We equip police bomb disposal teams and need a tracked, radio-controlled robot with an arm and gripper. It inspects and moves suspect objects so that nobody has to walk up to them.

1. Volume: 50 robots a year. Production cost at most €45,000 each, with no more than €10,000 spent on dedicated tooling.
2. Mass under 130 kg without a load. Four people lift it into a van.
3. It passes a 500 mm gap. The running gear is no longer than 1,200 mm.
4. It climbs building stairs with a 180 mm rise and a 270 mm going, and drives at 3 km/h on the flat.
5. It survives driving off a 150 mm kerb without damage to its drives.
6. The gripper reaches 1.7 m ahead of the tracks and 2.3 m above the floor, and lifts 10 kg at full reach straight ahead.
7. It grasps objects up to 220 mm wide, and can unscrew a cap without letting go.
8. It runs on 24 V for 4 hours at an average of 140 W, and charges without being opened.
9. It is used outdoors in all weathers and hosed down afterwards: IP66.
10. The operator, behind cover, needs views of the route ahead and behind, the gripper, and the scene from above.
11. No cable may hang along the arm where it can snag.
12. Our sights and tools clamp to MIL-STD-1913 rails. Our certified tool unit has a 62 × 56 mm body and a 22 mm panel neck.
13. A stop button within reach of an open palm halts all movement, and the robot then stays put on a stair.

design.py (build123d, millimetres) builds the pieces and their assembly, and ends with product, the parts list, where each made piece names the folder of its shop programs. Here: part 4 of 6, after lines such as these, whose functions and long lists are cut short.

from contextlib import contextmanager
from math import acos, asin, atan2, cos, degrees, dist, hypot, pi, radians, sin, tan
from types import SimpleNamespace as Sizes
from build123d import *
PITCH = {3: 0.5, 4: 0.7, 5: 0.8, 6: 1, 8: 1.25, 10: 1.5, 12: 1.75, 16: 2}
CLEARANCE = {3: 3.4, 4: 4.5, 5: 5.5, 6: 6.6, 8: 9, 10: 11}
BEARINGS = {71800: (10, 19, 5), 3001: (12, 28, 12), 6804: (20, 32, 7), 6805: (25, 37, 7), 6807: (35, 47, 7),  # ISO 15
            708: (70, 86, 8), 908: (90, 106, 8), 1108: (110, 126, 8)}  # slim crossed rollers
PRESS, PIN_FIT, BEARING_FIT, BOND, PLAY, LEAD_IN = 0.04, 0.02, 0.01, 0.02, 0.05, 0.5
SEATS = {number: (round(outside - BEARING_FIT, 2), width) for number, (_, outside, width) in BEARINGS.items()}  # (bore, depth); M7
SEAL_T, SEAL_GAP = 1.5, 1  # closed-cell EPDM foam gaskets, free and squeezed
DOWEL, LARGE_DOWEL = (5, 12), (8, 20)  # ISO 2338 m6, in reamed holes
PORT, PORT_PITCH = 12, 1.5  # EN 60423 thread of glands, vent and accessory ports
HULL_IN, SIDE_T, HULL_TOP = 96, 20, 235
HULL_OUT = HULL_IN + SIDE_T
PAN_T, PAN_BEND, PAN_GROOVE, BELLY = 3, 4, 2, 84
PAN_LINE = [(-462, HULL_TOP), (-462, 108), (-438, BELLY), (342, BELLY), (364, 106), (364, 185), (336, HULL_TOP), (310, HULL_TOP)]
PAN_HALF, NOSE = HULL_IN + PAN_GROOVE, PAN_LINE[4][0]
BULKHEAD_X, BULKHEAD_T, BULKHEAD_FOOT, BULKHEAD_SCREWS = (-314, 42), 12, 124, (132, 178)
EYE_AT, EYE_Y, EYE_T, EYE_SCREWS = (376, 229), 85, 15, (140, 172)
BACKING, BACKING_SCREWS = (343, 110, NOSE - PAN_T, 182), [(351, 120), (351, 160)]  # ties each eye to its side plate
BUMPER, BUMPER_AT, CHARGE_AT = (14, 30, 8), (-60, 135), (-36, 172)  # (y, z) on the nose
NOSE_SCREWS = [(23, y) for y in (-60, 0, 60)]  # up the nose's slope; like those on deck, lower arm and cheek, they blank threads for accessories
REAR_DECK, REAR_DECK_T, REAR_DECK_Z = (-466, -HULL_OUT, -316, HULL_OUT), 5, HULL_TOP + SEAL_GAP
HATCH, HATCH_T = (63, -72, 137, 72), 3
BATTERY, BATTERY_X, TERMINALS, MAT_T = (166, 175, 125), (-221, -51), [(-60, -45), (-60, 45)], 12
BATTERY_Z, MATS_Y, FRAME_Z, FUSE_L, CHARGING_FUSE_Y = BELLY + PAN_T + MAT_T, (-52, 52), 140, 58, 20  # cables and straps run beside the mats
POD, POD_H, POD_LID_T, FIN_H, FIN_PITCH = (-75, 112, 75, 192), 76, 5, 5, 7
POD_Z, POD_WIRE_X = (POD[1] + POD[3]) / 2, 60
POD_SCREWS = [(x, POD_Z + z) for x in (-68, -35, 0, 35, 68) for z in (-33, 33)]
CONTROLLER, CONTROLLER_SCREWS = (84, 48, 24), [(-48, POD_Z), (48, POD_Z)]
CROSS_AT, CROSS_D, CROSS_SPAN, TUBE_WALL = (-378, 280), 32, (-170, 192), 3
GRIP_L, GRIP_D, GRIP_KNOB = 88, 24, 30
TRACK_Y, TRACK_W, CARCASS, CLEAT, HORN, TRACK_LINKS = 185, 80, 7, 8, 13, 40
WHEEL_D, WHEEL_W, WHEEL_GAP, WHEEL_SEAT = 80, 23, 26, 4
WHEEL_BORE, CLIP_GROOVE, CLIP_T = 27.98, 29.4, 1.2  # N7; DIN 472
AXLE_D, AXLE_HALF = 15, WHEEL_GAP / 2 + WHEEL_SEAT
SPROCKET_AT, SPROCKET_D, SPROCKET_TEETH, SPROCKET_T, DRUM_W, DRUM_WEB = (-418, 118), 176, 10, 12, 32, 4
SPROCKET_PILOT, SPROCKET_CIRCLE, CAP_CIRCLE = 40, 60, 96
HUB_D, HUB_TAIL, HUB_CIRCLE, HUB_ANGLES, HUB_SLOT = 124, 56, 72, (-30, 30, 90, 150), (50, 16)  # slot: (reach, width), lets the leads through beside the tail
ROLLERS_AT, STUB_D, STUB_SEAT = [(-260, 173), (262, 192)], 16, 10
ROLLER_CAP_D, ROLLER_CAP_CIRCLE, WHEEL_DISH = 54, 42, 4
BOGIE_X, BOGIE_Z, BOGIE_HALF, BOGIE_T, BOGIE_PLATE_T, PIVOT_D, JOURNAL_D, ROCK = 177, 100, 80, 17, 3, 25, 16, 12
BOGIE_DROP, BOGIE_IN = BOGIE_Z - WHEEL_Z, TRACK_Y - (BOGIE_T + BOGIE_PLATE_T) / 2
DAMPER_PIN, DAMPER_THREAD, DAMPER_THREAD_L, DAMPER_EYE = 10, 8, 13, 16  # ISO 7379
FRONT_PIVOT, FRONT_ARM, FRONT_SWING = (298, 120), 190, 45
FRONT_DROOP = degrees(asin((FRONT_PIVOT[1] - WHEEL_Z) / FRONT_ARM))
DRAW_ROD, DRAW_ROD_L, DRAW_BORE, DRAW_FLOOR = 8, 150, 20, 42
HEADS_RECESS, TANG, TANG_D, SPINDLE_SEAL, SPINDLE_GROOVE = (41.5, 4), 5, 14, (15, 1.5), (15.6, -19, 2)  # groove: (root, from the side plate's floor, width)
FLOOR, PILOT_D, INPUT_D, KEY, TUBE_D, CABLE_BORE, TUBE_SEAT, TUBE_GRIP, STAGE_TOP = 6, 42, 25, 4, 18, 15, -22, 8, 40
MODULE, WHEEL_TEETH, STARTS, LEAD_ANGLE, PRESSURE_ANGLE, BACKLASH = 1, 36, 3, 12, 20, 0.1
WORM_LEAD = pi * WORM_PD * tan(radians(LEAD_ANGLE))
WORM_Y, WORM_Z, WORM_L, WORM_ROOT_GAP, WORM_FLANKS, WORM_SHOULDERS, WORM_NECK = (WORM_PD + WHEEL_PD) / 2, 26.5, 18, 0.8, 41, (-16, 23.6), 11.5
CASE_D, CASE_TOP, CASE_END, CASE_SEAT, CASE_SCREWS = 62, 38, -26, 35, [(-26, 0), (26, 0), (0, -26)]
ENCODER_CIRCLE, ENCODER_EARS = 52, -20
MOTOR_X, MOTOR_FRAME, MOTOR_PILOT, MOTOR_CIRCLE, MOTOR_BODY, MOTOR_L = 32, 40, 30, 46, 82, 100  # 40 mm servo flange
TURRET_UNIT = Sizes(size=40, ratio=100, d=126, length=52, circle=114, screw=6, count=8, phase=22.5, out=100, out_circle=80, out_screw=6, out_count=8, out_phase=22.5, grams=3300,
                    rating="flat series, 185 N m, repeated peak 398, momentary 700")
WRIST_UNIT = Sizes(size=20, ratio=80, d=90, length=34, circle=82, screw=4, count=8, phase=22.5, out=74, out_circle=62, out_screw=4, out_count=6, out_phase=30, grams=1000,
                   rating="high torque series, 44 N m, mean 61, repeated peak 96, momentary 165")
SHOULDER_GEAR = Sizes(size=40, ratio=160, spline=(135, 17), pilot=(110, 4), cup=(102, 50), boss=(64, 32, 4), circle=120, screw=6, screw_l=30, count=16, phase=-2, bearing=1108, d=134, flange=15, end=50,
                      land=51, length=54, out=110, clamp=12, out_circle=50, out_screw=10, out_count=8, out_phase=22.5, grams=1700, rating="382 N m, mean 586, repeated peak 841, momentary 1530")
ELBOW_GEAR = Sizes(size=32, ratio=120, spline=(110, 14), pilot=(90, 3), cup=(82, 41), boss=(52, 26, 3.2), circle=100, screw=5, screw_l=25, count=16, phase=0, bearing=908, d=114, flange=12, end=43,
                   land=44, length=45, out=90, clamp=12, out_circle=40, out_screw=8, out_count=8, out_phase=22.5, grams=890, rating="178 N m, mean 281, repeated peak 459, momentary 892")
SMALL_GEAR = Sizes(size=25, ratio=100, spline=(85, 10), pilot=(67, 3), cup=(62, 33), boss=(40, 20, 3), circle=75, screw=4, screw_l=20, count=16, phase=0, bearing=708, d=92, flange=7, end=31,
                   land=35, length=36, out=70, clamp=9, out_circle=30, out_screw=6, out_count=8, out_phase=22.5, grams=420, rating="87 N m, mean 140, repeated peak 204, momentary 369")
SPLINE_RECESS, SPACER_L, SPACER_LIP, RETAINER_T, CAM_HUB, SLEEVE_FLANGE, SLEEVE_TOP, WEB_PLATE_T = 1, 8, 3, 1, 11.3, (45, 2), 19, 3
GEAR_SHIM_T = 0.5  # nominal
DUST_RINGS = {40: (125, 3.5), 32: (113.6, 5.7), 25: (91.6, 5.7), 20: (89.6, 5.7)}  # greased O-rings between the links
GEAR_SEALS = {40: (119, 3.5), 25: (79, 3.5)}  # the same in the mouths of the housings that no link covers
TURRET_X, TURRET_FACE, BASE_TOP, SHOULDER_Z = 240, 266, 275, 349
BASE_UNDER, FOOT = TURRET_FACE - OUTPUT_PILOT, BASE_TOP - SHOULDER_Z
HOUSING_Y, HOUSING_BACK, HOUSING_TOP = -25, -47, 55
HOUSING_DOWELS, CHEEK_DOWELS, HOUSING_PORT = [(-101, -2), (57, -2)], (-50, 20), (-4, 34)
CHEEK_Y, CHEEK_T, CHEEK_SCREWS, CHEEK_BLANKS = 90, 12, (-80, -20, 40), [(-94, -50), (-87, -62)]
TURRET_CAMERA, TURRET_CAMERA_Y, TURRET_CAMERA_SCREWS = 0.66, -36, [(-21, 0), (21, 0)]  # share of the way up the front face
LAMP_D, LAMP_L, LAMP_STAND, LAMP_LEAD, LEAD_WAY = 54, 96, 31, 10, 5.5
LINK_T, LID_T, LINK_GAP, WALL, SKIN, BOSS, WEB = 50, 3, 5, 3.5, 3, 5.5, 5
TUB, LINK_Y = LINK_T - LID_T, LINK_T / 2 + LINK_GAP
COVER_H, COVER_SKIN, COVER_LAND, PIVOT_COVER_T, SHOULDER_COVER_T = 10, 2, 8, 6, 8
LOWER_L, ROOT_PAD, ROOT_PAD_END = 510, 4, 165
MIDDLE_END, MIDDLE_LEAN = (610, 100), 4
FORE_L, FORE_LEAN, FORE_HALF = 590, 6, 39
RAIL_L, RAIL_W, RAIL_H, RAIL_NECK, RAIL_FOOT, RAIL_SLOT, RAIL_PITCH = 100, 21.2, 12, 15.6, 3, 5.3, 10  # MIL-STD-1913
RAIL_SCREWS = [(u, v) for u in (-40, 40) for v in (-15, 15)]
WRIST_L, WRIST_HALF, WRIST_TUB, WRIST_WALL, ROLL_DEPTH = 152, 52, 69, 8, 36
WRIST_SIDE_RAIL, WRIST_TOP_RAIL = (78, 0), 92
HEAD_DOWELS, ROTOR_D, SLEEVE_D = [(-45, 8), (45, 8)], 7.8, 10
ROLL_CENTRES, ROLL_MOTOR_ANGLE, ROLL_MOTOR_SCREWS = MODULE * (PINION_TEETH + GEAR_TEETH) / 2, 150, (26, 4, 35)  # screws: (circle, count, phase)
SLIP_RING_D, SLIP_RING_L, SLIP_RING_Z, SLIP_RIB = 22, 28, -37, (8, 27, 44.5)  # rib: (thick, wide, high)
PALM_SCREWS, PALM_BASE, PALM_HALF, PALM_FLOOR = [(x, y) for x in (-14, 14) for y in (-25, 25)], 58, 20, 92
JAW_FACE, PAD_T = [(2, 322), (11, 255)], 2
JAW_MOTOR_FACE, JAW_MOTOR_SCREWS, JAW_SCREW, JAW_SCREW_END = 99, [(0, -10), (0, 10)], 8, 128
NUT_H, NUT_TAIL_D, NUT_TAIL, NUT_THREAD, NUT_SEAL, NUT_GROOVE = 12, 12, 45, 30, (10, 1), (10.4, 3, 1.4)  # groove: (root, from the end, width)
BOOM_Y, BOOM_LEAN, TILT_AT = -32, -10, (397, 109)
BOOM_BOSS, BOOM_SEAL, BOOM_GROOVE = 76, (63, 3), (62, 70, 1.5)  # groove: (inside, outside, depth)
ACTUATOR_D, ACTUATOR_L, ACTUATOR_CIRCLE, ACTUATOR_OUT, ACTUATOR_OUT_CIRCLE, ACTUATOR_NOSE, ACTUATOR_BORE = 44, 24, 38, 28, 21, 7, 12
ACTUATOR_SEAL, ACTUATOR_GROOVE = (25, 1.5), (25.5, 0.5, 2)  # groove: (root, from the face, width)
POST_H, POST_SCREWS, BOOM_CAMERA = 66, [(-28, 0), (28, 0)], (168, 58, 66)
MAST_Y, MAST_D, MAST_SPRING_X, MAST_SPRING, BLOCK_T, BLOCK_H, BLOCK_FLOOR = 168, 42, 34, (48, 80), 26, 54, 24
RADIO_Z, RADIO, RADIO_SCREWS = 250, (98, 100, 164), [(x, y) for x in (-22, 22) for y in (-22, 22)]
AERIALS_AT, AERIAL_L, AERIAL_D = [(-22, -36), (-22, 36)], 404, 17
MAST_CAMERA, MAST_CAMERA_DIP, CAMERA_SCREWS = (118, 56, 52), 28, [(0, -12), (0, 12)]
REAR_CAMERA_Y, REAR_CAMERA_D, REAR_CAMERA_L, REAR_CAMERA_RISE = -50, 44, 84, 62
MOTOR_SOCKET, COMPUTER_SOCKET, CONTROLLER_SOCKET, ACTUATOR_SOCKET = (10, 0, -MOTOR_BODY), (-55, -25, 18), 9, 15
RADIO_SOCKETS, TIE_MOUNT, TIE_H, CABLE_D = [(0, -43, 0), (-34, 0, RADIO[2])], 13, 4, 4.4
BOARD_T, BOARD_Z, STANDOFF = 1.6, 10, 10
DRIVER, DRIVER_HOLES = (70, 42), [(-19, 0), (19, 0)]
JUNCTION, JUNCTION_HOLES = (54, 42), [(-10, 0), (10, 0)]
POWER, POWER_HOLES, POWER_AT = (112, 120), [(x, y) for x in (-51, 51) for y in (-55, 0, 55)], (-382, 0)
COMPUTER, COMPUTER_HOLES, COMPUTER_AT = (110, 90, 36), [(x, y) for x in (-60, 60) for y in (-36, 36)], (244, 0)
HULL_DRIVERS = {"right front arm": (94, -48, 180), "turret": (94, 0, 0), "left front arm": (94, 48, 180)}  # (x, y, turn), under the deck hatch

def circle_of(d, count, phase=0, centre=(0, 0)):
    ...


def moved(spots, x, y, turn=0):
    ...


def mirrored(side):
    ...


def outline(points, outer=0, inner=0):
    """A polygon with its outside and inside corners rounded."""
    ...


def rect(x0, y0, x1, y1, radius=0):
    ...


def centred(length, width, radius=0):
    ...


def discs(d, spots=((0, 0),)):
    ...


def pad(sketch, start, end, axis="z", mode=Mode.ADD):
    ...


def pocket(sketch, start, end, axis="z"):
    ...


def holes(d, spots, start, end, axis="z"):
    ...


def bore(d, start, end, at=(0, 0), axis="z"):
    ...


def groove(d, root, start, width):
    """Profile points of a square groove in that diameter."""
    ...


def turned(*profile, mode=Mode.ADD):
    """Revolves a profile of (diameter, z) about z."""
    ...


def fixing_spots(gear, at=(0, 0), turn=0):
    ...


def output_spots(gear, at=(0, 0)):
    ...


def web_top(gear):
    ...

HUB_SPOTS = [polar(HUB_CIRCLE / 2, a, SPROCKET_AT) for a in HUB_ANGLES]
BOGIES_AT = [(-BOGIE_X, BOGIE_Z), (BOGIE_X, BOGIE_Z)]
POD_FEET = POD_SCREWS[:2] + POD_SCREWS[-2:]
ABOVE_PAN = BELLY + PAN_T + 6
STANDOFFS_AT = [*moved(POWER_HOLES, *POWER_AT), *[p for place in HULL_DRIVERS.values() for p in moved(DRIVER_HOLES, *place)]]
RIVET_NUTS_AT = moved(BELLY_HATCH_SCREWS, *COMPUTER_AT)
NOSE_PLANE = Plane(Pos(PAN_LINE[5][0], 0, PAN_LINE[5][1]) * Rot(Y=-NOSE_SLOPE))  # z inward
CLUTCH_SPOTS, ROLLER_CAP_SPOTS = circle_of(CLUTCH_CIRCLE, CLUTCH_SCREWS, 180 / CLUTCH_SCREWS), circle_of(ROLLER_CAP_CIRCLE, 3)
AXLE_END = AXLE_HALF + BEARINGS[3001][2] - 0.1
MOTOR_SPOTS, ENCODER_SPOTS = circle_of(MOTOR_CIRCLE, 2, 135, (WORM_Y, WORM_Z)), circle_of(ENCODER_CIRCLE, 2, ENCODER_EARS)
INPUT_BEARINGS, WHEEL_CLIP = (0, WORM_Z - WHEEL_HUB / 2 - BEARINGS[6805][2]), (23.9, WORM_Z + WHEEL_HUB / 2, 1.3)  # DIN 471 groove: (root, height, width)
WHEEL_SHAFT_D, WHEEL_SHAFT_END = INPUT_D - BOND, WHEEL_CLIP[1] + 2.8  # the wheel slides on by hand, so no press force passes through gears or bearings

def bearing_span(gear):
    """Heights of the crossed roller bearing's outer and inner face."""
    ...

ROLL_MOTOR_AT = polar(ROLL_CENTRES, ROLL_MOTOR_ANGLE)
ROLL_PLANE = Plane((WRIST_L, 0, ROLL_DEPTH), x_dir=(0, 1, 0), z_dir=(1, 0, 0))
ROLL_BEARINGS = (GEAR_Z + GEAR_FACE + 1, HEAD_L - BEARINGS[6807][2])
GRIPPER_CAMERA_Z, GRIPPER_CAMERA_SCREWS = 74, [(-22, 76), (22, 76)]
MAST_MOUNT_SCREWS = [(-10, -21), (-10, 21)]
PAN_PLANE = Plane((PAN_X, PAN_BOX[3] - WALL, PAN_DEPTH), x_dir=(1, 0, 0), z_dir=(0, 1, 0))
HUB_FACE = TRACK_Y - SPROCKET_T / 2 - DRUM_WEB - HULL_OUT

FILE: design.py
def make_head_actuator():
    with BuildPart() as part:
        turned((ACTUATOR_BORE + 4, -ACTUATOR_L), (ACTUATOR_D, -ACTUATOR_L), (ACTUATOR_D, 0), (ACTUATOR_OUT + 0.1, 0), (ACTUATOR_OUT + 0.1, -10), (ACTUATOR_BORE, -10), (ACTUATOR_BORE, 2 - ACTUATOR_L))
        holes(3, circle_of(ACTUATOR_CIRCLE, 4, 45), 0, -7)
        pocket([Pos(s * ACTUATOR_SOCKET, 0) * centred(4.3, 11.4) for s in (-1, 1)], -ACTUATOR_L, 3 - ACTUATOR_L)  # JST GH 8
    return part.part


def make_head_actuator_output():
    shaft = ACTUATOR_OUT - 0.2
    with BuildPart() as part:
        turned((ACTUATOR_BORE, -10), (shaft, -10), *groove(shaft, *ACTUATOR_GROOVE), (shaft, ACTUATOR_NOSE), (ACTUATOR_BORE, ACTUATOR_NOSE))
        holes(3, circle_of(ACTUATOR_OUT_CIRCLE, 4, 45), ACTUATOR_NOSE, 0)
    return part.part


def make_box_camera(size, hood, screw, spots):
    """Looks along x and stands on z = 0."""
    length, width, height = size
    with BuildPart() as part:
        pad(rect(-width / 2, 0, width / 2, height, 5), -length / 2, length / 2, "x")
        bore(width - 14, length / 2, length / 2 - 4, (0, height / 2), "x")
        pad(discs(width - 32, [(0, height / 2)]), length / 2 - 4, length / 2 - 1, "x")
        if hood:
            pad(outline(mirrored([(width / 2 - 6, height - 1), (width / 2 - 1, height - 8), (width / 2 + 3, height - 8), (width / 2 + 3, height - 1), (width / 2 - 2, height + 3)])), -length / 2, length / 2 + hood, "x")
            pad([rect(x, height / 2 - 8, x + 5, height / 2 + 8) for x in range(-20, 50, RAIL_PITCH)], -width / 2 - 4, width / 2 + 4, "y")
        holes(screw, spots, 0, 9)
    return part.part


def make_boom_camera():
    top = BOOM_CAMERA[2] + 3
    with BuildPart() as part:
        add(make_box_camera(BOOM_CAMERA, 8, 3, POST_SCREWS))
        pad(rect(-5, -RAIL_W / 2, 75, RAIL_W / 2), top, top + 7)
        pocket([Pos(x, 0) * centred(RAIL_SLOT, RAIL_W) for x in range(5, 70, RAIL_PITCH)], top + 4, top + 7)
    return part.part


def make_turret_camera():
    with BuildPart() as part:
        turned((0, 0), (52, 0), (52, 3), (35, 3), (35, 11), (32, 13), (28, 13), (26, 8), (0, 9))
        holes(CLEARANCE[3], TURRET_CAMERA_SCREWS, 0, 3)
    return part.part


def make_gripper_camera():
    with BuildPart() as part:
        pad(rect(-27, 66, 27, 84, 4), PALM_HALF, PALM_HALF + 3, "y")
        pad(discs(17, [(0, PALM_HALF + 9)]), 64, 128)
        bore(12, 128, 126, (0, PALM_HALF + 9))
        holes(CLEARANCE[3], GRIPPER_CAMERA_SCREWS, PALM_HALF, PALM_HALF + 3, "y")
    return part.part


def make_rear_camera():
    with BuildPart() as part:
        turned((0, 0), (REAR_CAMERA_D - 8, 0), (REAR_CAMERA_D, 4), (REAR_CAMERA_D, REAR_CAMERA_L - 2), (REAR_CAMERA_D - 4, REAR_CAMERA_L), (REAR_CAMERA_D - 8, REAR_CAMERA_L), (REAR_CAMERA_D - 10, REAR_CAMERA_L - 5), (0, REAR_CAMERA_L - 5))
    return part.part


def make_lamp():
    front = LAMP_L / 2
    with BuildPart() as part:
        with BuildSketch(Plane.XY.offset(LAMP_STAND)):
            with BuildLine():
                ThreePointArc((-front, 12), (-20, LAMP_D / 2 - 3), (10, LAMP_D / 2))
                Polyline((10, LAMP_D / 2), (front - 3, LAMP_D / 2), (front, LAMP_D / 2 - 3), (front, LAMP_D / 2 - 6), (front - 6, LAMP_D / 2 - 9), (front - 6, 0), (-front, 0), (-front, 12))
            make_face()
        revolve(axis=Axis((0, 0, LAMP_STAND), (1, 0, 0)))
        pad(discs(32), 0, 14)
        pad(discs(LEAD_WAY - 0.2, [(-LAMP_LEAD, 0)]), -LID_T - 0.5, 0)  # the lead's bush, which also keeps the lamp from turning
        bore(6, 0, 11)
    return part.part


def make_radio():
    length, width, height = RADIO
    with BuildPart() as part:
        pad(centred(length, width, 6), 0, height)
        pad(centred(length + 4, width + 4, 8), 84, 92)
        with Locations((length / 2, 0, 66)):
            Sphere(36)  # loudspeaker
        holes(4, RADIO_SCREWS, 0, 9)
        holes(4, moved(MAST_MOUNT_SCREWS, 26, 0), height, height - 9)
        holes(16, AERIALS_AT, height, height - 10)  # type N sockets
        for x, y, z in RADIO_SOCKETS:
            bore(8, z - 7, z + 7, (x, y))  # M8 sockets
    return part.part


def make_aerial():
    with BuildPart() as part:
        turned((0, -9), (16, -9), (16, 0), (22, 0), (22, 26), (25, 28), (25, 66), (AERIAL_D, 70), (AERIAL_D, AERIAL_L - 3), (AERIAL_D - 5, AERIAL_L), (0, AERIAL_L))
    return part.part


# Boards

def bare_board(size, spots):
    with BuildPart() as part:
        pad(centred(*size), 0, BOARD_T)
        holes(3.2, spots, 0, BOARD_T)
    return part.part


def make_driver_board():
    return bare_board(DRIVER, DRIVER_HOLES)


def make_junction_board():
    return bare_board(JUNCTION, JUNCTION_HOLES)


def make_power_board():
    return bare_board(POWER, POWER_HOLES)


# Pieces

ALUMINIUM, STAINLESS, BEIGE, BLACK = "aluminium 6061-T6", "stainless steel 303", "#9d978c anodised", "#1b1b1e anodised"


def made(material, finish, *names):
    return {name: {"folder": name.lower().replace(" ", "_"), "material": material, "finish": finish} for name in names}


def threads(size, spots, start, end, male=False):
    return [{"male": male, "d": size, "pitch": PITCH.get(size, 1), "from": [*p, start], "to": [*p, end]} for p in spots]


def bought(name, grams, finish="black paint", material="aluminium", **more):
    return {"bought": name, "grams": grams, "finish": finish, "material": material, **more}


def reducer_pieces(unit):
    size, name = unit.size, f"strain wave reducer size {unit.size}, {unit.ratio}:1, {unit.rating}, hollow shaft, sealed, with crossed roller output bearing"
    return {
        f"Reducer {size} housing": bought(name, round(0.5 * unit.grams), "blackened steel", "steel", threads=threads(unit.screw, fixing_spots(unit), 0, -12)),
        f"Reducer {size} output": bought(name, round(0.38 * unit.grams), "steel", "steel", threads=threads(unit.out_screw, output_spots(unit), -unit.length, 13 - unit.length)),
        f"Wave generator {size}": bought(name, round(0.12 * unit.grams), "steel", "steel"),
    }


def gear_pieces(gear):
    size, name = gear.size, f"strain wave reducer component set, high torque cup series, size {gear.size}, {gear.ratio}:1, {gear.rating}, plug bored and keywayed"
    inside, outside, width = BEARINGS[gear.bearing]
    return {
        **made("stainless steel 420", "stainless steel", f"Gear housing {size}", f"Gear hub {size}", f"Gear spacer {size}"),
        **made("alloy steel 42CrMo4", "blackened steel", f"Clamp ring {size}"),
        **{f"{part} {size}": bought(name, round(share * gear.grams), "steel", "steel") for part, share in (("Circular spline", 0.5), ("Flexspline", 0.14), ("Cup wave generator", 0.36))},
        **{f"Bearing {gear.bearing} {ring} ring": bought(f"sealed slim crossed roller bearing, full complement, {inside} x {outside} x {width}", round(0.7 * inside), "steel", "steel") for ring in ("inner", "outer")},
        f"Gear shim {size}": bought(f"pack of precision shim rings {inside} x {inside + 4}, {GEAR_SHIM_T} nominal, in steps of 0.02", round(0.025 * inside), "stainless steel", "stainless steel"),
        f"Retaining ring {size}": bought(f"spiral retaining ring (circlip) for a bore of {outside}, 1 thick", round(0.07 * outside), "stainless steel", "stainless steel", flexible=True),
    }


SERVO = "brushless servo motor 24 V 150 W, 0.48 N m, 3000 rpm, 40 mm frame, with shaft seal, 0.5 N m spring brake and Hall encoder"
BOOM_MOTOR = "brushless geared motor 24 V 20 W, 75:1, 1.6 N m, with shaft seal, 0.05 N m spring brake and Hall encoder"
HUB_DRIVE = "brushless geared hub motor 24 V 450 W, 32:1, 42 N m, sealed bearings, with 2.5 N m spring brake and Hall encoder"
ROLL_MOTOR = "brushless geared motor 24 V 40 W, 32 mm planetary gearhead 113:1, 8 N m, with brake, encoder and CAN controller"
JAW_MOTOR = "geared motor 24 V 30 W, 26 mm planetary gearhead 231:1, 3 N m, M8 spindle on thrust bearings, with encoder and CAN controller"
HEAD_ACTUATOR = "hollow shaft servo actuator 24 V 8 W, 100:1, 3 N m, sealed output, with absolute encoder and CAN controller"
ENCODER = "absolute magnetic ring encoder, 17 bit, 3.3 V, hollow shaft 18 mm, with lip seal"
SLIP_RING = "capsule slip ring 22 mm, 6 circuits of 2 A and a 100 Mbit/s pair"
DAMPER = "steel-bodied oil damper 15 mm, 16 mm stroke, with 4 kN end buffers and bushed eyes"

PANEL_THREAD = threads(22, [(0, 0)], 0, -16, True)
GLAND_THREAD = [{"male": True, "d": PORT, "pitch": PORT_PITCH, "from": [0, 0, 0], "to": [0, 0, -8]}]
PIECES = {
    **made(ALUMINIUM, BEIGE, "Right side plate", "Left side plate", "Bulkhead", "Turret deck", "Rear deck", "Belly hatch", "Front arm", "Idler yoke", "Turret base", "Turret housing", "Turret lid", "Turret cheek",
           "Lower arm", "Lower arm lid", "Middle arm", "Middle arm lid", "Forearm", "Forearm lid", "Wrist housing", "Wrist lid", "Roll head", "Boom", "Boom lid", "Boom hatch", "Pan housing", "Pan lid"),
    **made(ALUMINIUM, "#c4c1bb anodised", "Battery lid"),
    **made(ALUMINIUM, "#56565a anodised", "Deck hatch"),
    **made(ALUMINIUM, BLACK, "Towing eye", "Pod", "Pod lid", "Rear bracket", "Cross tube", "Grip", "Wheel", "Roller wheel", "Roller cap", "Bogie", "Bogie plate", "Roller spacer", "Sprocket", "Sprocket drum", "Shoulder cover",
           "Pivot cover", "Rail", "Palm", "Finger", "Camera post", "Mast foot", "Spring block", "Mast tube", "Mast flange"),
    **made(ALUMINIUM, "anodised aluminium", "Worm case", "Left worm case", "Cable tube", "Gear tube", "Input sleeve", "Encoder spindle", "Eye backing"),
    **made("aluminium 5052-H32", BEIGE, "Belly pan"),
    **made(STAINLESS, "stainless steel", "Wheel axle", "Trunnion", "Roll spindle", "Boom pivot"),
    **made("stainless steel 304", "stainless steel", "Jaw link", "Web plate"),
    **made("stainless steel 420", "stainless steel", "Roller stub", "Bogie pivot", "Clutch disc", "Pressure ring"),
    **made("alloy steel 42CrMo4", "nickel", "Guide rod"),
    **made("alloy steel 42CrMo4", "blackened steel", "Roll gear", "Roll pinion", "Input shaft"),
    **made("phosphor bronze", "bronze", "Jaw nut"),
    **made("PA12", "#141417 plastic", "Sprocket cap", "Elbow cover", "Forearm cover", "Boom cover", "Wrist cover", "Pan cap", "Mast camera mount", "Rear camera clamp"),
    **made("rubber EPDM", "black rubber", "Battery mat", "Battery frame", "Finger pad"),
    **made("foam", "black rubber", "Lid gasket", "Hatch gasket", "Belly hatch gasket", "Rear deck gasket", "Pod gasket",
           *[f"{link} lid gasket" for link in ("Turret", "Lower arm", "Middle arm", "Forearm", "Wrist", "Boom", "Pan")], *[f"{joint} cover gasket" for joint in ("Elbow", "Forearm", "Wrist", "Boom")]),
    **made("rubber EPDM", "#5d6066 rubber", "Rest pad"),
    **made("FR4", "green", "Driver board", "Junction board", "Power board"),
    **reducer_pieces(TURRET_UNIT), **reducer_pieces(WRIST_UNIT), **gear_pieces(SHOULDER_GEAR), **gear_pieces(ELBOW_GEAR), **gear_pieces(SMALL_GEAR),
    **{f"Bearing 6804 {ring} ring": bought("sealed ball bearing 61804-2RS, 20 x 32 x 7", 9, "steel", "steel") for ring in ("inner", "outer")},
    **{f"Bearing 6805 {ring} ring": bought("sealed ball bearing 61805-2RS C3, 25 x 37 x 7", 11, "steel", "steel") for ring in ("inner", "outer")},
    **{f"Bearing 6807 {ring} ring": bought("sealed ball bearing 61807-2RS C3, 35 x 47 x 7", 15, "steel", "steel") for ring in ("inner", "outer")},
    **{f"Bearing 3001 {ring} ring": bought("sealed double row ball bearing 3001-2RS C3, 12 x 28 x 12", 15, "steel", "steel") for ring in ("inner", "outer")},
    **{f"Bearing 71800 {ring} ring": bought("angular contact ball bearing 71800 AC, 10 x 19 x 5", 2.5, "steel", "steel") for ring in ("inner", "outer")},
    "Worm": bought("worm shaft, module 1, 3 starts, case-hardened to 60 HRC and ground, matched to its wheel", 45, "steel", "case-hardening steel 16MnCr5"),
    "Worm wheel": bought("throated worm wheel, module 1, 36 teeth, CuSn12, bored and keywayed", 52, "bronze", "phosphor bronze"),
    **{f"Dust ring {size}": {"bought": f"ORING {inside}x{cord}"} for size, (inside, cord) in DUST_RINGS.items()},
    **{name: {"bought": f"ORING {inside}x{cord}"} for name, (inside, cord) in (("Head seal", ACTUATOR_SEAL), ("Nut seal", NUT_SEAL), ("Boom seal", BOOM_SEAL), ("Spindle seal", SPINDLE_SEAL))},
    **{f"Gear seal {size}": {"bought": f"ORING {inside}x{cord}"} for size, (inside, cord) in GEAR_SEALS.items()},
    "Servo motor": bought(SERVO, 570), "Servo motor shaft": bought(SERVO, 10, "steel", "steel"),
    "Boom gearmotor": bought(BOOM_MOTOR, 360), "Boom gearmotor shaft": bought(BOOM_MOTOR, 10, "steel", "steel"),
    "Encoder": bought(ENCODER, 14, "blue plastic", "PBT"), "Encoder ring": bought(ENCODER, 8, "steel", "stainless steel"),
    "Hub drive": bought(HUB_DRIVE, 3500, threads=threads(6, circle_of(HUB_CIRCLE, 6, 30), 0, 14)),
    "Hub flange": bought(HUB_DRIVE, 800, "steel", "stainless steel", threads=threads(6, circle_of(SPROCKET_CIRCLE, 6), HUB_FACE, HUB_FACE - 14)),
    "Roll gearmotor": bought(ROLL_MOTOR, 520, threads=threads(3, circle_of(*ROLL_MOTOR_SCREWS), 0, -6)), "Roll motor shaft": bought(ROLL_MOTOR, 15, "steel", "steel"),
    "Jaw gearmotor": bought(JAW_MOTOR, 270, threads=threads(3, JAW_MOTOR_SCREWS, 0, -8)),
    "Jaw screw": bought(JAW_MOTOR, 11, "stainless steel", "stainless steel", threads=threads(JAW_SCREW, [(0, 0)], JAW_SCREW_END - JAW_MOTOR_FACE, 1, True)),
    "Head actuator": bought(HEAD_ACTUATOR, 110, threads=threads(3, circle_of(ACTUATOR_CIRCLE, 4, 45), 0, -7)),
    "Head actuator output": bought(HEAD_ACTUATOR, 35, "steel", "stainless steel", threads=threads(3, circle_of(ACTUATOR_OUT_CIRCLE, 4, 45), ACTUATOR_NOSE, 0)),
    "Slip ring": bought(SLIP_RING, 20, "black plastic", "PBT"), "Slip ring rotor": bought(SLIP_RING, 6, "black plastic", "PBT"),
    "Damper": bought(DAMPER, 50, material="steel"), "Damper rod": bought(DAMPER, 16, "chrome", "stainless steel"),
    "Track": bought("corded rubber track belt, 80 wide, 56 pitch, 40 links", 2600, "#2c2b2a rubber", "rubber"),
    "Die spring": bought("light load die spring JIS B 5012, blue, 30 x 15 x 100 free, 37 N/mm, 40 mm of travel", 150, "#22346e paint", "spring steel"),
    "Disc springs": bought("stack of disc springs 12 x 5.2 x 0.6, three nested pairs, 4.65 free, 1000 N at 3.9", 2.6, "stainless steel", "stainless steel"),
    "Clutch lining": bought("friction lining ring for torque limiters, 94.5 x 81 x 1", 4, "#4a4038 plastic", "phenolic laminate"),
    "Guide bush": bought("wrapped PTFE plain bush 14 x 16 x 25", 8, "bronze", "PTFE"),
    "Rod wiper": bought("metal-cased rod wiper 14 x 20 x 3.5", 2, "black rubber", "rubber NBR"),
    "Rotor sleeve": bought("silicone tube 7.5 x 10, 5 long", 0.2, "white rubber", "silicone"),
    "Mast spring": bought("close-wound antenna base spring 36 mm with tapped end plugs", 150, "stainless steel", "stainless steel", threads=threads(6, [(0, 0)], 0, 12) + threads(6, [(0, 0)], 32, 20)),
    "Bogie bush": bought("wrapped PTFE plain bush 16 x 18 x 15", 6, "bronze", "bronze"),
    "Key": bought("parallel key DIN 6885 A 4 x 4 x 8", 1, "steel", "steel"), "Long key": bought("parallel key DIN 6885 B 4 x 4 x 10", 1.3, "steel", "steel"),
    "Wheel circlip": bought("circlip DIN 472 28 x 1.2", 1.8, "stainless steel", "stainless steel", flexible=True),
    "Circlip 32": bought("circlip DIN 471 32 x 1.5", 3.5, "blackened steel", "spring steel", flexible=True),
    "Circlip 25": bought("circlip DIN 471 25 x 1.2", 2, "blackened steel", "spring steel", flexible=True),
    "Shoulder screw": bought("shoulder screw ISO 7379 10 x 10, M8, class 12.9", 21, "zinc flake steel", "alloy steel", threads=threads(DAMPER_THREAD, [(0, 0)], 0, -DAMPER_THREAD_L, True)),
    "Standoff": bought("blind self-clinching standoff M3 x 10", 1, "stainless steel", "stainless steel", threads=threads(3, [(0, 0)], STANDOFF, 3)),
    "Rivet nut": bought("closed-end rivet nut M4, flat head 9 x 1", 1.5, "stainless steel", "stainless steel", threads=threads(4, [(0, 0)], -SEAL_GAP, 10), set=True),
    "Shim": bought("shim ring DIN 988 4 x 8 x 1", 0.3, "stainless steel", "stainless steel"),
    "Worm shim": bought("pack of precision shim rings 15 x 18.9, 1 nominal, in steps of 0.02", 0.8, "stainless steel", "stainless steel"),
    "Washer M8": bought("washer ISO 7093 M8, 24 across", 6, "stainless steel", "stainless steel"),
    "Rod nut": {"bought": "ISO4035 M16", "finish": "stainless steel"}, "Terminal nut": {"bought": "ISO4032 M5", "finish": "brass"}, "Insert": {"bought": "INSERT M5x6"},
    **{name: {"bought": standard, "finish": "stainless steel"} for name, standard in (("Draw rod", f"ROD M{DRAW_ROD}x{DRAW_ROD_L}"), ("Draw washer", "ISO7089 M8"), ("Draw nut", "ISO7040 M8"))},
    "Cable gland": bought("cable gland M12 x 1.5 for cables of 3 to 6.5, IP68", 5, "black plastic", "PA6", threads=GLAND_THREAD),
    "Tie mount": bought("self-adhesive cable tie mount 13 x 13", 0.3, "white plastic", "PA6"),
    **{name: {"bought": f"ISO2338 {size}", "finish": "stainless steel"} for name, size in (("Finger pin", "8x40"), ("Link pin", "5x20"), ("Dowel", "5x12"), ("Large dowel", "8x20"))},
    "Vent": bought("membrane vent plug M12 x 1.5, IP68", 3, "black plastic", "PA6", threads=GLAND_THREAD),
    "Port cap": bought("knurled screw plug M12 x 1.5 with seal, IP68", 5, "black plastic", "PA6", threads=GLAND_THREAD),
    "Bumper": bought("self-adhesive rubber bumper 30 x 14 x 8", 4, "black rubber", "rubber"),
    "Charging socket": bought("charging socket 22 mm, 2 poles, 32 V 16 A, IP67, with cap", 35, "black plastic", "PA6", threads=PANEL_THREAD),
    "Battery strap": bought("battery lifting strap, polyester webbing 25 x 1, with hand loop", 18, "black cloth", "fabric", flexible=True),
    "Blanking plug": bought("blanking plug for a 6.5 mm hole", 0.1, "black rubber", "rubber EPDM"),
    "Sealing cap": bought("gearbox sealing cap VK 16 x 4, NBR on a steel shell", 2, "black rubber", "rubber NBR"),
    "Tube plug": bought("ribbed end plug for a 32 x 3 tube", 4, "black plastic", "LDPE"),
    "Battery": bought("AGM battery 12 V 28 Ah, 166 x 175 x 125, M5 terminals", 8600, "#c8321e plastic", "ABS", threads=threads(5, TERMINALS, BATTERY[2] + 8, BATTERY[2], True)),
    "Main fuse": bought("MIDI fuse 32 V 60 A in a covered battery terminal holder", 35, "black plastic", "PA6"),
    "Charging fuse": bought("blade fuse 32 V 10 A in a covered battery terminal holder", 18, "black plastic", "PA6"),
    "Computer module": bought("embedded computer 24 V 12 W with CAN, 100BASE-T1 port and inertial sensor", 450),
    "Track controller": bought("brushless motor controller 24 V 25 A, 60 A peak, CAN, with safe torque off input that feeds the brake output", 180),
    "Stop button": bought("emergency stop button 22 mm, IP66, normally closed, 24 V 6 A", 60, "#b3202a plastic", "PA6", threads=PANEL_THREAD),
    "Main switch": bought("battery isolator switch 32 V 100 A, IP66", 120, "#e2c12a plastic", "PA6", threads=PANEL_THREAD),
    "Tool circuit unit": bought("certified key-enabled tool output unit, 4 circuits, 24 V 7 A, CAN, panel mount", 220, threads=PANEL_THREAD),
    "Panel nut": bought("panel nut M22 x 1", 6, "nickel", "brass", threads=threads(22, [(0, 0)], 0, 4)),
    "Battery cushion": bought("self-adhesive EPDM foam block 50 x 16 x 35", 4, "black rubber", "foam"),
    **{name: bought("torque hinge 30 mm, 2.5 N m", grams, "#4a4a4e paint", "stainless steel") for name, grams in (("Lid hinge", 10), ("Hinge leaf", 35))},
    **{name: bought("over-centre draw latch 26 mm with safety catch", grams, "#77777a paint", "stainless steel") for name, grams in (("Lid latch", 50), ("Latch lever", 40))},
    "Latch keeper": bought("keeper for a 26 mm draw latch", 14, "#77777a paint", "stainless steel"),
    "Turret camera": bought("wide-angle drive camera with infrared light, 24 V 3 W, IP67", 70, "#6f6a66 paint"),
    "Gripper camera": bought("miniature camera with infrared light, 24 V 2 W, IP67", 45),
    "Rear camera": bought("bullet camera with infrared light, 24 V 3 W, IP67", 260),
    "Mast camera": bought("overview camera with hood, 24 V 4 W, IP67", 380, threads=threads(4, CAMERA_SCREWS, 0, 9)),
    "Boom camera": bought("zoom camera with hood, side rails and infrared light, lead out of its foot, 24 V 6 W, IP67", 650, threads=threads(3, POST_SCREWS, 0, 9)),
    "Lamp": bought("LED work lamp 24 V 10 W, IP67", 220, threads=threads(6, [(0, 0)], 0, 11)),
    "Radio": bought("sealed MIMO video and data radio with four-port 100BASE-T1 switch and loudspeaker, 24 V 15 W", 1500,
                    threads=threads(4, RADIO_SCREWS, 0, 9) + threads(4, moved(MAST_MOUNT_SCREWS, 26, 0), RADIO[2], RADIO[2] - 9) + threads(16, AERIALS_AT, RADIO[2], RADIO[2] - 10)),
    "Aerial": bought("omnidirectional whip aerial 2.4 GHz with type N plug", 130, "black plastic", "PC", threads=threads(16, [(0, 0)], 0, -9, True)),
}


def fits(*rounds):
    """Each is (diameter as drawn, band, point on the axis)."""
    return {"general": "ISO 2768-mK", "features": [{"at": list(at), "d": round(d, 2), "size": band, "ra": 0.8} for d, band, at in rounds]}


def dowel_fits(points):
    return {"general": "ISO 2768-mK", "features": [{"at": list(at), "d": DOWEL[0], "size": "H7", "position": 0.02, "ra": 0.8} for at in points]}


def journal_fit(number, z):
    return BEARINGS[number][0] + BEARING_FIT, "js6", (0, 0, z)


def gear_fits(gear):
    middle, spigot = sum(bearing_span(gear)) / 2, (0, 0, 2 - gear.length)
    return {f"Gear housing {gear.size}": fits((SEATS[gear.bearing][0], "JS7", (0, 0, middle))),
            f"Gear hub {gear.size}": fits(journal_fit(gear.bearing, middle), (gear.boss[1], "H7", spigot)),
            f"Clamp ring {gear.size}": fits((gear.boss[1] + PRESS, "js6", spigot), (TUBE_D, "H7", (0, 0, TUBE_SEAT + 4)))}


TOLERANCES = {  # journals and press seats are turned fine and gauged; each pair of dowel holes is reamed in one set-up
    "Wheel axle": fits((AXLE_D + PRESS, "js6", (0, 0, 0)), *[journal_fit(3001, s * (AXLE_END - 4)) for s in (-1, 1)]),
    "Roller stub": fits(journal_fit(3001, 0)),
    "Bogie": fits(*[(AXLE_D, "H7", (s * BOGIE_HALF, -BOGIE_DROP, BOGIE_T / 2)) for s in (-1, 1)]),
    "Idler yoke": fits((AXLE_D, "H7", (FRONT_ARM, 0, 0))),
    **dict.fromkeys(("Wheel", "Roller wheel"), fits((WHEEL_BORE, "JS7", (0, 0, WHEEL_SEAT + 6)))),
    "Trunnion": fits((BEARINGS[6804][0] - BEARING_FIT, "h6", (0, 0, 5))),
    "Cable tube": fits((TUBE_D - BOND, "js6", (0, 0, TUBE_SEAT + 4))),
    "Gear tube": fits((TUBE_D + PRESS, "js6", (0, 0, TUBE_SEAT + 4))),
    "Input shaft": fits(journal_fit(6805, 4)),
    "Input sleeve": fits(*[(SEATS[6805][0], "JS7", (0, 0, z + 2)) for z in INPUT_BEARINGS]),
    **gear_fits(SHOULDER_GEAR), **gear_fits(ELBOW_GEAR), **gear_fits(SMALL_GEAR),
    "Roll spindle": fits(journal_fit(6807, ROLL_BEARINGS[1])),
    "Boom pivot": fits((WHEEL_SHAFT_D, "js6", (0, 0, 4))),
    "Turret base": dowel_fits((x, CHEEK_Y - 3, BASE_TOP - 5) for x in CHEEK_DOWELS),
    "Turret cheek": dowel_fits((x, FOOT - 5, -3) for x in CHEEK_DOWELS),
    "Wrist housing": dowel_fits((WRIST_L - 3, y, ROLL_DEPTH + z) for y, z in HEAD_DOWELS),
    "Roll head": dowel_fits((x, y, 3) for x, y in HEAD_DOWELS),
    "together": [["Turret base", "Turret housing"], *[[link, f"{link} lid"] for link in ("Lower arm", "Middle arm", "Forearm")]],
}


# Places, bodies, joints and the order of assembly

PLACES, BODIES, JOINS, JOINTS, COUPLES, DRIVES, LOOPS, STOPS, SPRINGS, BENCHES = {}, {"hull": []}, [], [], [], [], [], [], [], [[]]
HERE, FLIP, FACING = Location(), Rot(X=180), Rot(Z=-90)  # the robot faces -y
UP, DOWN = (0, 0, 1), (0, 0, -1)
STANDARDS = {"Cap": "ISO4762", "Button": "ISO7380", "Countersunk": "ISO10642", "Set": "ISO4026"}


def frame(origin, x, z):
    return Plane(origin, x_dir=x, z_dir=z).location


def spot(place, x=0, y=0, z=0):
    return [round(v, 3) for v in (FACING * place * Pos(x, y, z)).position]


def way(place, x=0, y=0, z=1):
    return [round(v, 6) for v in (FACING * place * Pos(x, y, z)).position - (FACING * place).position]


def sideways(side, x, z, out, turn=0):
    """A frame on the left (1) or right (-1) side: z outward, x forward and turned upward by turn."""
    return frame((x, side * out, z), (cos(radians(turn)), 0, sin(radians(turn))), (0, side, 0))


def upright(side, x, z, out):
    """The same with y up, so that x points backward on the left."""
    return sideways(side, x, z, out, 90 + 90 * side)


def copy(piece, place, body):
    PLACES.setdefault(piece, []).append(place)
    BODIES.setdefault(body, []).append(f"{piece}-{len(PLACES[piece])}")
    return BODIES[body][-1]


def step(names, place, come, travel, **more):
    BENCHES[-1].append({"put": names, "from": way(place, *come), "travel": travel, **more})
    return names


def by_way_of(*moves):
    """The last step's way in, from its place outward."""
    BENCHES[-1][-1] = {"put": BENCHES[-1][-1]["put"], "path": list(moves)}


def put(piece, place, body, travel=60, come=UP, **joins):
    """One copy, which comes from that side of its own frame; press= or glue= name what it is joined to."""
    name = step([copy(piece, place, body)], place, come, travel)[0]
    JOINS.extend([name, other, how] for how, other in joins.items())
    return name


def put_unit(place, travel, come, *parts):
    return step([copy(piece, place, body) for piece, body in parts], place, come, travel)


def screws(kind, size, length, place, spots, body, travel=70, flip=False, grade=None):
    """Stainless, but for the high tensile ones at the reducers. Button heads come with a locking patch, which also seals a hole that is tapped through;
    all other threads are set with thread locker."""
    piece = f"{kind} screw M{size}x{length}" + (f", class {grade}" if grade else ", thread lock" * (kind == "Button"))
    PIECES[piece] = {"bought": f"{STANDARDS[kind]} M{size}x{length}", "finish": "zinc flake steel" if grade else "stainless steel"}
    return step([copy(piece, place * Pos(*p) * (FLIP if flip else HERE), body) for p in spots], place, DOWN if flip else UP, travel)


def bearing(number, place, inner_body, outer_body, housing, come=UP, travel=30):
    inner, outer = put_unit(place, travel, come, (f"Bearing {number} inner ring", inner_body), (f"Bearing {number} outer ring", outer_body))
    JOINS.append([outer, housing, "press"])
    return inner


@contextmanager
def bench(name, place, travel, come=UP, **more):
    """What is put inside this block is built aside and then comes as one."""
    BENCHES.append([])
    yield
    steps = BENCHES.pop()
    BENCHES[-1].append({"group": name, "steps": steps})
    step(["@" + name], place, come, travel, **more)


def hinge(name, on, moves, place, limits=None, axis=None, **more):
    JOINTS.append({"name": name, "type": "hinge", "on": on, "moves": moves, "at": spot(place), "axis": axis or way(place), **({"range": limits} if limits else {}), **more})


def drive(joint, by, rated, peak, speed, brake=True):
    DRIVES.append({"joint": joint, "by": by, "rated": rated, "peak": peak, "speed": speed, "brake": brake})


def worm_stage(joint, floor, place, body, output, wheel_body, shaft, motor="Servo motor", hand=1, lead_turn=0):
    """Case with worm and motor, wheel, encoder. Gives the copies and frames that drives and wiring name."""
    along, worm_body = place * frame((0, hand * WORM_Y, WORM_Z), (0, -hand, 0), (1, 0, 0)), f"{joint} worm"
    flange = along * Pos(Z=MOTOR_X) * Rot(Y=180)
    with bench(f"{joint} worm case", place, 70):
        case = put("Worm case" if hand > 0 else "Left worm case", place, body)
        far = bearing(71800, along * Pos(Z=WORM_SHOULDERS[0] - BEARINGS[71800][2]), worm_body, body, case, travel=60)
        wheel = put("Worm wheel", place * Pos(Z=WORM_Z), wheel_body, 20, glue=shaft)  # keyed, with retaining compound
        worm = put("Worm", along, worm_body, press=far)
        BENCHES[-1][-1].update(lead=round(WORM_LEAD, 3), at=spot(along))  # screwed in past the wheel's throat; an anvil through the case's end backs the far inner ring
        JOINS.append([bearing(71800, along * Pos(Z=WORM_SHOULDERS[1]), worm_body, body, case), worm, "press"])  # by both rings, with the anvil still under the worm
        put("Sealing cap", along * Pos(Z=CASE_END), body, 15, DOWN, press=case)
        put("Worm shim", along * Pos(Z=WORM_SHOULDERS[1] + BEARINGS[71800][2]), body, 15)  # under the motor's pilot, picked to leave the worm 0.02 to 0.04 of end play
        by = put_unit(flange * Rot(Z=lead_turn), 20, DOWN, (motor, body), (f"{motor} shaft", worm_body))
        screws("Cap", 4, 10, flange * Pos(Z=-5), circle_of(MOTOR_CIRCLE, 2, 45 * hand), body, 110, flip=True)
    bed(case, floor)
    screws("Cap", 4, CASE_SEAT, place * Pos(Z=CASE_SEAT), [(x, hand * y) for x, y in CASE_SCREWS], body)  # metal on metal, they hold 29 N m by friction alone
    put("Circlip 25", place * Pos(Z=WHEEL_CLIP[1]), wheel_body)
    ring = put("Encoder ring", place * Pos(Z=CASE_TOP - 3), output)
    ears = place * Rot(Z=(hand - 1) * ENCODER_EARS)
    encoder = put("Encoder", ears, body)
    bed(encoder, case)
    screws("Button", 3, 8, ears * Pos(Z=STAGE_TOP), ENCODER_SPOTS, body)
    hinge(worm_body, body, worm_body, along)
    COUPLES.append({"follows": worm_body, "drive": joint if wheel_body == output else wheel_body, "ratio": hand * WHEEL_TEETH / STARTS, "between": [worm, wheel]})
    return Sizes(by=by, ring=ring, encoder=encoder, place=place, motor=flange * Rot(Z=lead_turn))


def unit_joint(joint, unit, floor, place, body, output, output_turn=0):
    """A strain wave unit on the outside of a floor, and its worm stage on the inside."""
    size, fast = unit.size, f"{joint} gear"
    housing, flange, shaft = step([copy(f"Reducer {size} housing", place, body), copy(f"Reducer {size} output", place * Rot(Z=output_turn), output), copy(f"Wave generator {size}", place, fast)], place, DOWN, 90)
    bed(housing, floor)
    screws("Countersunk", unit.screw, 16, place * Pos(Z=FLOOR), fixing_spots(unit), body, grade=10.9)
    tube = put("Cable tube", place, output, 100, DOWN, glue=flange)  # a sliding fit with retaining compound: it turns only the encoder's ring
    hinge(fast, body, fast, place)
    COUPLES.append({"follows": fast, "drive": joint, "ratio": -unit.ratio, "between": [shaft, flange], "unit": True})
    parts = worm_stage(joint, floor, place, body, output, fast, shaft)
    JOINS.append([parts.ring, tube, "glue"])
    parts.flange = flange
    return parts


def geared_joint(joint, gear, floor, place, body, output, output_turn=0, spots=None, sealed=False, clutch=False, **stage):
    """A cup set in its housing on the outside of a floor, the input shaft through the floor, and the worm stage on the inside."""
    size, fast, turning, low = gear.size, f"{joint} gear", place * Rot(Z=output_turn), bearing_span(gear)[0]
    with bench(f"{joint} input sleeve", place, 60):
        sleeve = put("Input sleeve", place, body)
        first = bearing(6805, place * Pos(Z=INPUT_BEARINGS[0]), fast, body, sleeve, DOWN)
    bed(sleeve, floor)
    with bench(f"{joint} input shaft", place, 90, DOWN):  # a tube anvil through the sleeve's empty second seat backs the first inner ring
        shaft = put("Input shaft", place, fast)
        put("Key", place * Pos(INPUT_D / 2 - 2.5, 0, -CAM_HUB / 2), fast, 10, (1, 0, 0), press=shaft)
        cam = put(f"Cup wave generator {size}", place, fast, press=shaft)
    second = bearing(6805, place * Pos(Z=INPUT_BEARINGS[1]), fast, body, sleeve)  # pressed by both rings, with the anvil under the shaft's head
    JOINS.extend([ring, shaft, "press"] for ring in (first, second))
    put("Long key", place * Pos(INPUT_D / 2 - 2.5, 0, WORM_Z), fast, 0, press=shaft)
    by_way_of(way(place, 6, 0, 0), way(place, 0, 0, 50))
    with bench(f"{joint} gear housing", place, 100, DOWN):
        housing = put(f"Gear housing {size}", place, body)
        with bench(f"{joint} gear hub", place, 60, DOWN):
            hub = put(f"Gear hub {size}", turning, output)
            JOINS.append([bearing(gear.bearing, place * Pos(Z=low), output, body, housing, DOWN), hub, "press"])
        put(f"Retaining ring {size}", place * Pos(Z=low - RETAINER_T), body, 20, DOWN)
        if sealed:
            put(f"Gear seal {size}", place * Pos(Z=low - RETAINER_T - GEAR_SEALS[size][1] / 2 - 0.25), body, 20, DOWN)
        put(f"Gear shim {size}", place * Pos(Z=low - GEAR_SHIM_T), output, 20, DOWN)  # picked so that the link meets the spacer 0.04 to 0.06 before the hub's face
        put(f"Gear spacer {size}", place, output, 20, DOWN)
        cup = put(f"Flexspline {size}", turning, output, glue=hub)  # retaining compound under its boss, besides the screws
        clamp = put(f"Clamp ring {size}", turning, output, press=hub)
        if clutch:
            with bench(f"{joint} encoder spindle", place, 70):
                tube = put("Encoder spindle", turning, output)
                put("Spindle seal", place * Pos(Z=SPINDLE_GROOVE[1] + SPINDLE_GROOVE[2] / 2), output, 40, DOWN)
        else:
            tube = put("Gear tube", place, output, 40, press=clamp)
        bed(put(f"Circular spline {size}", place, body), housing, floor)
    screws("Countersunk", gear.screw, gear.screw_l, place * Pos(Z=FLOOR), spots or fixing_spots(gear), body, 80, grade=10.9)
    hinge(fast, body, fast, place)
    COUPLES.append({"follows": fast, "drive": joint, "ratio": -gear.ratio, "between": [cam, cup], "unit": True})
    parts = worm_stage(joint, floor, place, body, output, fast, shaft, **stage)
    JOINS.append([parts.ring, tube, "glue"])
    parts.flange = hub
    return parts


def board(piece, place, at, body, z=BOARD_Z):
    place = place * Pos(at[0], at[1], z) * Rot(Z=at[2])
    name = put(piece, place, body, 160)
    screws("Button", 3, 6, place * Pos(Z=BOARD_T), {"Driver board": DRIVER_HOLES, "Junction board": JUNCTION_HOLES, "Power board": POWER_HOLES}[piece], body, 160)
    return Sizes(name=name, place=place)


def ties(place, body, on, spots, bundle=5.6, **more):
    """Tie mounts by name, each at (x, y, z, turn)."""
    for name, (*at, turn) in spots.items():
        mount = place * Pos(*at) * Rot(Z=turn)
        HOLDS[name] = {"tie": put("Tie mount", mount, body, glue=on), "at": spot(mount, z=TIE_H + bundle / 2), "along": way(mount, 1, 0, 0), **more}


def seal(piece, place, body):
    """A gasket in the gap under that frame."""
    put(f"{piece} gasket", place * Pos(Z=-(SEAL_T + SEAL_GAP) / 2), body, 20)


def bed(name, *on):
    """Faces that carry load meet on flange sealant."""
    JOINS.extend([name, other, "glue"] for other in on)  # the screws hold and the sealant parts for service; only the pan is bonded, in its grooves


def dowels(place, spots, body, holder, piece="Dowel"):
    JOINS.extend([name, holder, "press"] for name in step([copy(piece, place * Pos(*p), body) for p in spots], place, UP, 25))


def lid(piece, place, spots, body):
    seal(piece, place, body)
    name = put(piece, place, body, 20)
    screws("Button", 3, 8, place * Pos(Z=LID_T), spots, body, 20)
    return name


def cover(piece, place, spots, body):
    seal(piece, place * Pos(Z=SEAL_GAP), body)
    name = put(piece, place, body, 20)
    screws("Button", 4, 20, place * Pos(Z=COVER_LAND), spots, body, 40)
    return name


def rail(place, body):
    put("Rail", place, body, 15)
    screws("Button", 3, 6, place * Pos(Z=RAIL_FOOT), RAIL_SCREWS, body, 20)


def rest_pads(place, body, on):
    for x in (-22, 22):
        for turn in (HERE, FLIP):
            put("Rest pad", place * Pos(x, 0, PAD_T / 2) * turn, body, 10, UP if turn is HERE else DOWN, glue=on)


def grip(place, body, length=20):
    put("Grip", place, body, 20)
    screws("Cap", 8, length, place * Pos(Z=10), [(0, 0)], body, GRIP_L + length)


def web_screws(gear, kind, length, place, body, grade=10.9):
    """Button heads where the bus has to pass over them."""
    screws(kind, gear.out_screw, length, place * Pos(Z=web_top(gear)), output_spots(gear), body, 40, grade=grade)


def wheel(name, centre, carrier, axle, piece="Wheel"):
    """One half of a twin wheel, on the side that the frame's z points to."""
    place = centre * Pos(Z=WHEEL_GAP / 2)
    with bench(name, place, 75):
        spokes = place * Rot(Z=25 * len(PLACES.get("Wheel", [])))
        rim = put(piece, spokes, name)
        if piece == "Roller wheel":
            put("Roller cap", spokes * Pos(Z=WHEEL_W - WHEEL_DISH), name, 10)
            screws("Button", 4, 12, spokes * Pos(Z=WHEEL_W - WHEEL_DISH + LID_T), ROLLER_CAP_SPOTS, name, 20)
        JOINS.append([bearing(3001, place * Pos(Z=WHEEL_SEAT), carrier, name, rim, DOWN), axle, "press"])
        put("Wheel circlip", place * Pos(Z=WHEEL_SEAT - CLIP_T), name, 10, DOWN)  # against the belt's horns, which push the halves apart
    hinge(name, carrier, name, centre, axis=PITCH_AXIS)


def twin_wheel(name, centre, carrier, holder):
    axle = put("Wheel axle", centre, carrier, press=holder)
    for half, place in (("inner", centre * FLIP), ("outer", centre)):
        wheel(f"{name} {half}", place, carrier, axle)
        screws("Button", 8, 12, place * Pos(Z=AXLE_HALF + BEARINGS[3001][2]), [(0, 0)], carrier, 30)


SIDES = {-1: "right", 1: "left"}
STAGES, BOARDS, HOLDS = {}, {}, {}
TURRET = Pos(TURRET_X, 0, 0)
HOUSING = frame((TURRET_X, HOUSING_Y, SHOULDER_Z), (1, 0, 0), (0, -1, 0))
CHEEK = HOUSING * Pos(Z=HOUSING_Y - CHEEK_Y)
LOWER = frame((TURRET_X, LINK_Y, SHOULDER_Z), UP, (0, 1, 0))
MIDDLE = LOWER * Pos(LOWER_L, 0, -LINK_GAP) * Rot(Z=MIDDLE_LEAN) * FLIP
UPPER_ELBOW = MIDDLE * Pos(*MIDDLE_END)
FORE = UPPER_ELBOW * Pos(Z=-LINK_GAP) * FLIP * Rot(Z=FORE_LEAN - MIDDLE_LEAN)
WRIST = FORE * Pos(FORE_L, 0, -LINK_GAP) * Rot(Z=90 - FORE_LEAN) * FLIP
ROLL = WRIST * ROLL_PLANE.location
ROLL_MOTOR_PLACE, SLIP_RING_PLACE = ROLL * Pos(*ROLL_MOTOR_AT, -WRIST_WALL), ROLL * Pos(Z=SLIP_RING_Z)
BOOM = UPPER_ELBOW * Pos(Z=LINK_T / 2 - BOOM_Y) * Rot(Z=MIDDLE_LEAN - BOOM_LEAN)
TILT = BOOM * Pos(*TILT_AT, TUB)
PAN_HOUSING = TILT * Pos(Z=ACTUATOR_NOSE) * Rot(Z=BOOM_LEAN - 90)

PAN = PAN_HOUSING * PAN_PLANE.location
POST = PAN * Pos(Z=ACTUATOR_NOSE)
MAST = Pos(CROSS_AT[0], MAST_Y, CROSS_AT[1])
RADIO_TOP = MAST * Pos(26, 0, RADIO_Z + RADIO[2])
COMPUTER_PLACE = Pos(*COMPUTER_AT, BELLY - SEAL_GAP - HATCH_T + STANDOFF)
FUSE_PLACE = Pos(BATTERY_X[0], 0, BATTERY_Z + BATTERY[2]) * Rot(Z=180) * Pos(*TERMINALS[0])
CHARGE_PLACE = frame((PAN_LINE[0][0], *CHARGE_AT), UP, (-1, 0, 0))
REAR_PANEL = Pos(Z=REAR_DECK_Z + REAR_DECK_T)
REAR_CAMERA = frame((CROSS_AT[0] + 40, REAR_CAMERA_Y, CROSS_AT[1] + REAR_CAMERA_RISE), UP, (-1, 0, 0))
TOP_RAIL = WRIST * frame((WRIST_TOP_RAIL, WRIST_HALF, ROLL_DEPTH), (1, 0, 0), (0, 1, 0))
PITCH_AXIS = way(HERE, 0, 1, 0)


def build_side(side):
    """A side plate with its drives, pod and stub axles."""
    name, at = SIDES[side], lambda p, out: sideways(side, *p, out)
    inside, across = at((0, 0), HULL_IN), lambda spots: [(x, -side * z) for x, z in spots]
    plate = put(f"{name.title()} side plate", frame((0, side * HULL_IN, 0), (1, 0, 0), (0, -1, 0)), "hull")
    stage = frame((FRONT_PIVOT[0], side * (HULL_IN + FLOOR), FRONT_PIVOT[1]), (-1, 0, 0), (0, -side, 0))
    arm = f"{name} front arm"
    hinge(arm, "hull", arm, stage, [round(-FRONT_SWING - FRONT_DROOP), round(FRONT_SWING - FRONT_DROOP)], PITCH_AXIS)
    above_pan = [p for p in fixing_spots(SMALL_GEAR) if spot(stage, *p)[2] > ABOVE_PAN]
    STAGES[arm] = geared_joint(arm, SMALL_GEAR, plate, stage, "hull", arm, -side * FRONT_DROOP, above_pan, sealed=True, clutch=True, hand=-side)
    drive(arm, STAGES[arm].by, 160, 200, 15)
    hub = put_unit(at(SPROCKET_AT, HULL_OUT), 70, UP, ("Hub drive", "hull"), ("Hub flange", f"{name} sprocket"))
    bed(hub[0], plate)
    drive(f"{name} track", hub, 42, 90, 600)
    screws("Cap", 6, 30, inside, across(HUB_SPOTS), "hull", flip=True)
    bed(put("Pod", upright(side, 0, 0, HULL_OUT), "hull"), plate)
    screws("Button", 4, 30, inside, across(POD_FEET), "hull", flip=True)
    for p in BOGIES_AT:
        put("Bogie pivot", at(p, BOGIE_IN), "hull")
    for p in ROLLERS_AT:
        put("Roller stub", at(p, TRACK_Y), "hull")
    screws("Button", 8, 20, inside, across(BOGIES_AT + ROLLERS_AT), "hull", flip=True)


def clinch(piece, spots, z, sheet, place=HERE):
    for name in step([copy(piece, place * Pos(*p, z), "hull") for p in spots], place, DOWN, 20):
        JOINS.append([name, sheet, "stake" if piece == "Rivet nut" else "press"])  # a standoff is held by the sheet that flows under its head, not by its fit


def build_hull():
    pan = put("Belly pan", HERE, "hull")
    clinch("Standoff", STANDOFFS_AT, BELLY, pan)
    clinch("Rivet nut", RIVET_NUTS_AT, BELLY, pan)
    clinch("Rivet nut", NOSE_SCREWS, 0, pan, NOSE_PLANE.location)
    screws("Button", 4, 8, NOSE_PLANE.offset(-SEAL_GAP).location, NOSE_SCREWS, "hull", 20, flip=True)
    for side in SIDES:
        put("Towing eye", sideways(-1, 0, 0, side * EYE_Y), "hull", 40, (1, 0, 0))
        bed(put("Eye backing", sideways(-1, 0, 0, side * EYE_Y), "hull", 20, (-1, 0, 0)), pan, f"{SIDES[-side].title()} side plate-1")
    screws("Cap", 6, 30, Plane.YZ.offset(BACKING[0]).location, [(s * EYE_Y, z) for s in SIDES for z in EYE_SCREWS], "hull", flip=True)
    put("Bumper", Plane.YZ.offset(NOSE).location * Pos(*BUMPER_AT), "hull", 10, glue=pan)
    put("Charging socket", CHARGE_PLACE, "hull", 30)
    put("Panel nut", CHARGE_PLACE * Pos(Z=-PAN_T) * FLIP, "hull", 30)
    for x in BULKHEAD_X:
        put("Bulkhead", Plane.YZ.offset(x).location, "hull", 160, (0, 1, 0))
    ties(frame((BULKHEAD_X[0] - BULKHEAD_T / 2, 0, 0), (0, -1, 0), (-1, 0, 0)), "hull", "Bulkhead-1", {"bulkhead": (6, 200, 0, -20)}, 2.2)
    for side, name in SIDES.items():
        with bench(f"{name} side", HERE, 60, (0, side, 0)):
            build_side(side)
        bed(f"{name.title()} side plate-1", pan, "Bulkhead-1", "Bulkhead-2")
        screws("Cap", 5, 25, sideways(side, 0, 0, HULL_OUT - 6), [(x, -side * z) for x in BULKHEAD_X for z in BULKHEAD_SCREWS], "hull", 120)
        screws("Cap", 8, 40, sideways(side, 0, 0, HULL_OUT), [(x, -side * z) for x, z in BACKING_SCREWS], "hull", 50)
    for joint, at in HULL_DRIVERS.items():
        BOARDS[joint] = board("Driver board", HERE, at, "hull", BELLY + STANDOFF)
    BOARDS["power"] = board("Power board", HERE, (*POWER_AT, 0), "hull", BELLY + STANDOFF)
    under = BELLY - SEAL_GAP - HATCH_T
    seal("Belly hatch", Pos(*COMPUTER_AT, BELLY - SEAL_GAP) * FLIP, "hull")
    with bench("belly hatch", HERE, 70, DOWN):
        clinch("Standoff", moved(COMPUTER_HOLES, *COMPUTER_AT), under, put("Belly hatch", Pos(*COMPUTER_AT, BELLY - SEAL_GAP) * FLIP, "hull"))
        put("Computer module", COMPUTER_PLACE, "hull", 20)
        screws("Button", 3, 6, COMPUTER_PLACE * Pos(Z=BOARD_T), COMPUTER_HOLES, "hull", 50)
    screws("Countersunk", 4, 12, Pos(Z=under), RIVET_NUTS_AT, "hull", 20, flip=True)
    for y in MATS_Y:
        put("Battery mat", Pos(sum(BATTERY_X) / 2, y, BELLY + PAN_T), "hull", 160, glue=pan)
    put("Battery frame", Pos(Z=FRAME_Z), "hull", 110)
    JOINS.extend(["Battery frame-1", f"{name.title()} side plate-1", "glue"] for name in SIDES.values())
    for end, x, turn in zip(("rear", "front"), BATTERY_X, (180, 0)):
        place = Pos(x, 0, BATTERY_Z) * Rot(Z=turn)
        with bench(f"{end} battery", place, 160):
            battery, strap = put("Battery", place, "hull"), copy("Battery strap", place, "hull")
            BENCHES[-1].append({"put": [strap], "in_place": "tied"})
            JOINS.append([strap, battery, "tie"])
    put("Main fuse", FUSE_PLACE, "hull", 20)
    put("Charging fuse", FUSE_PLACE, "hull", 20)
    for x, turn, lugs in zip(BATTERY_X, (180, 0), ((2, 1), (1, 1))):
        step([copy("Terminal nut", Pos(*p, BATTERY_Z + BATTERY[2] + z), "hull") for p, z in zip(moved(TERMINALS, x, 0, turn), lugs)], HERE, UP, 40)
    for side, name in SIDES.items():
        pod_top = upright(side, 0, 0, HULL_OUT + POD_H)
        seal("Pod", pod_top, "hull")
        with bench(f"{name} pod lid", pod_top, 40):
            put("Pod lid", pod_top, "hull")
            put("Track controller", pod_top * Pos(0, POD_Z) * FLIP, "hull", 20)
            screws("Button", 3, 6, pod_top * Pos(Z=-2), CONTROLLER_SCREWS, "hull", 40, flip=True)
        screws("Button", 4, 12, pod_top * Pos(Z=POD_LID_T), POD_SCREWS, "hull", 30)
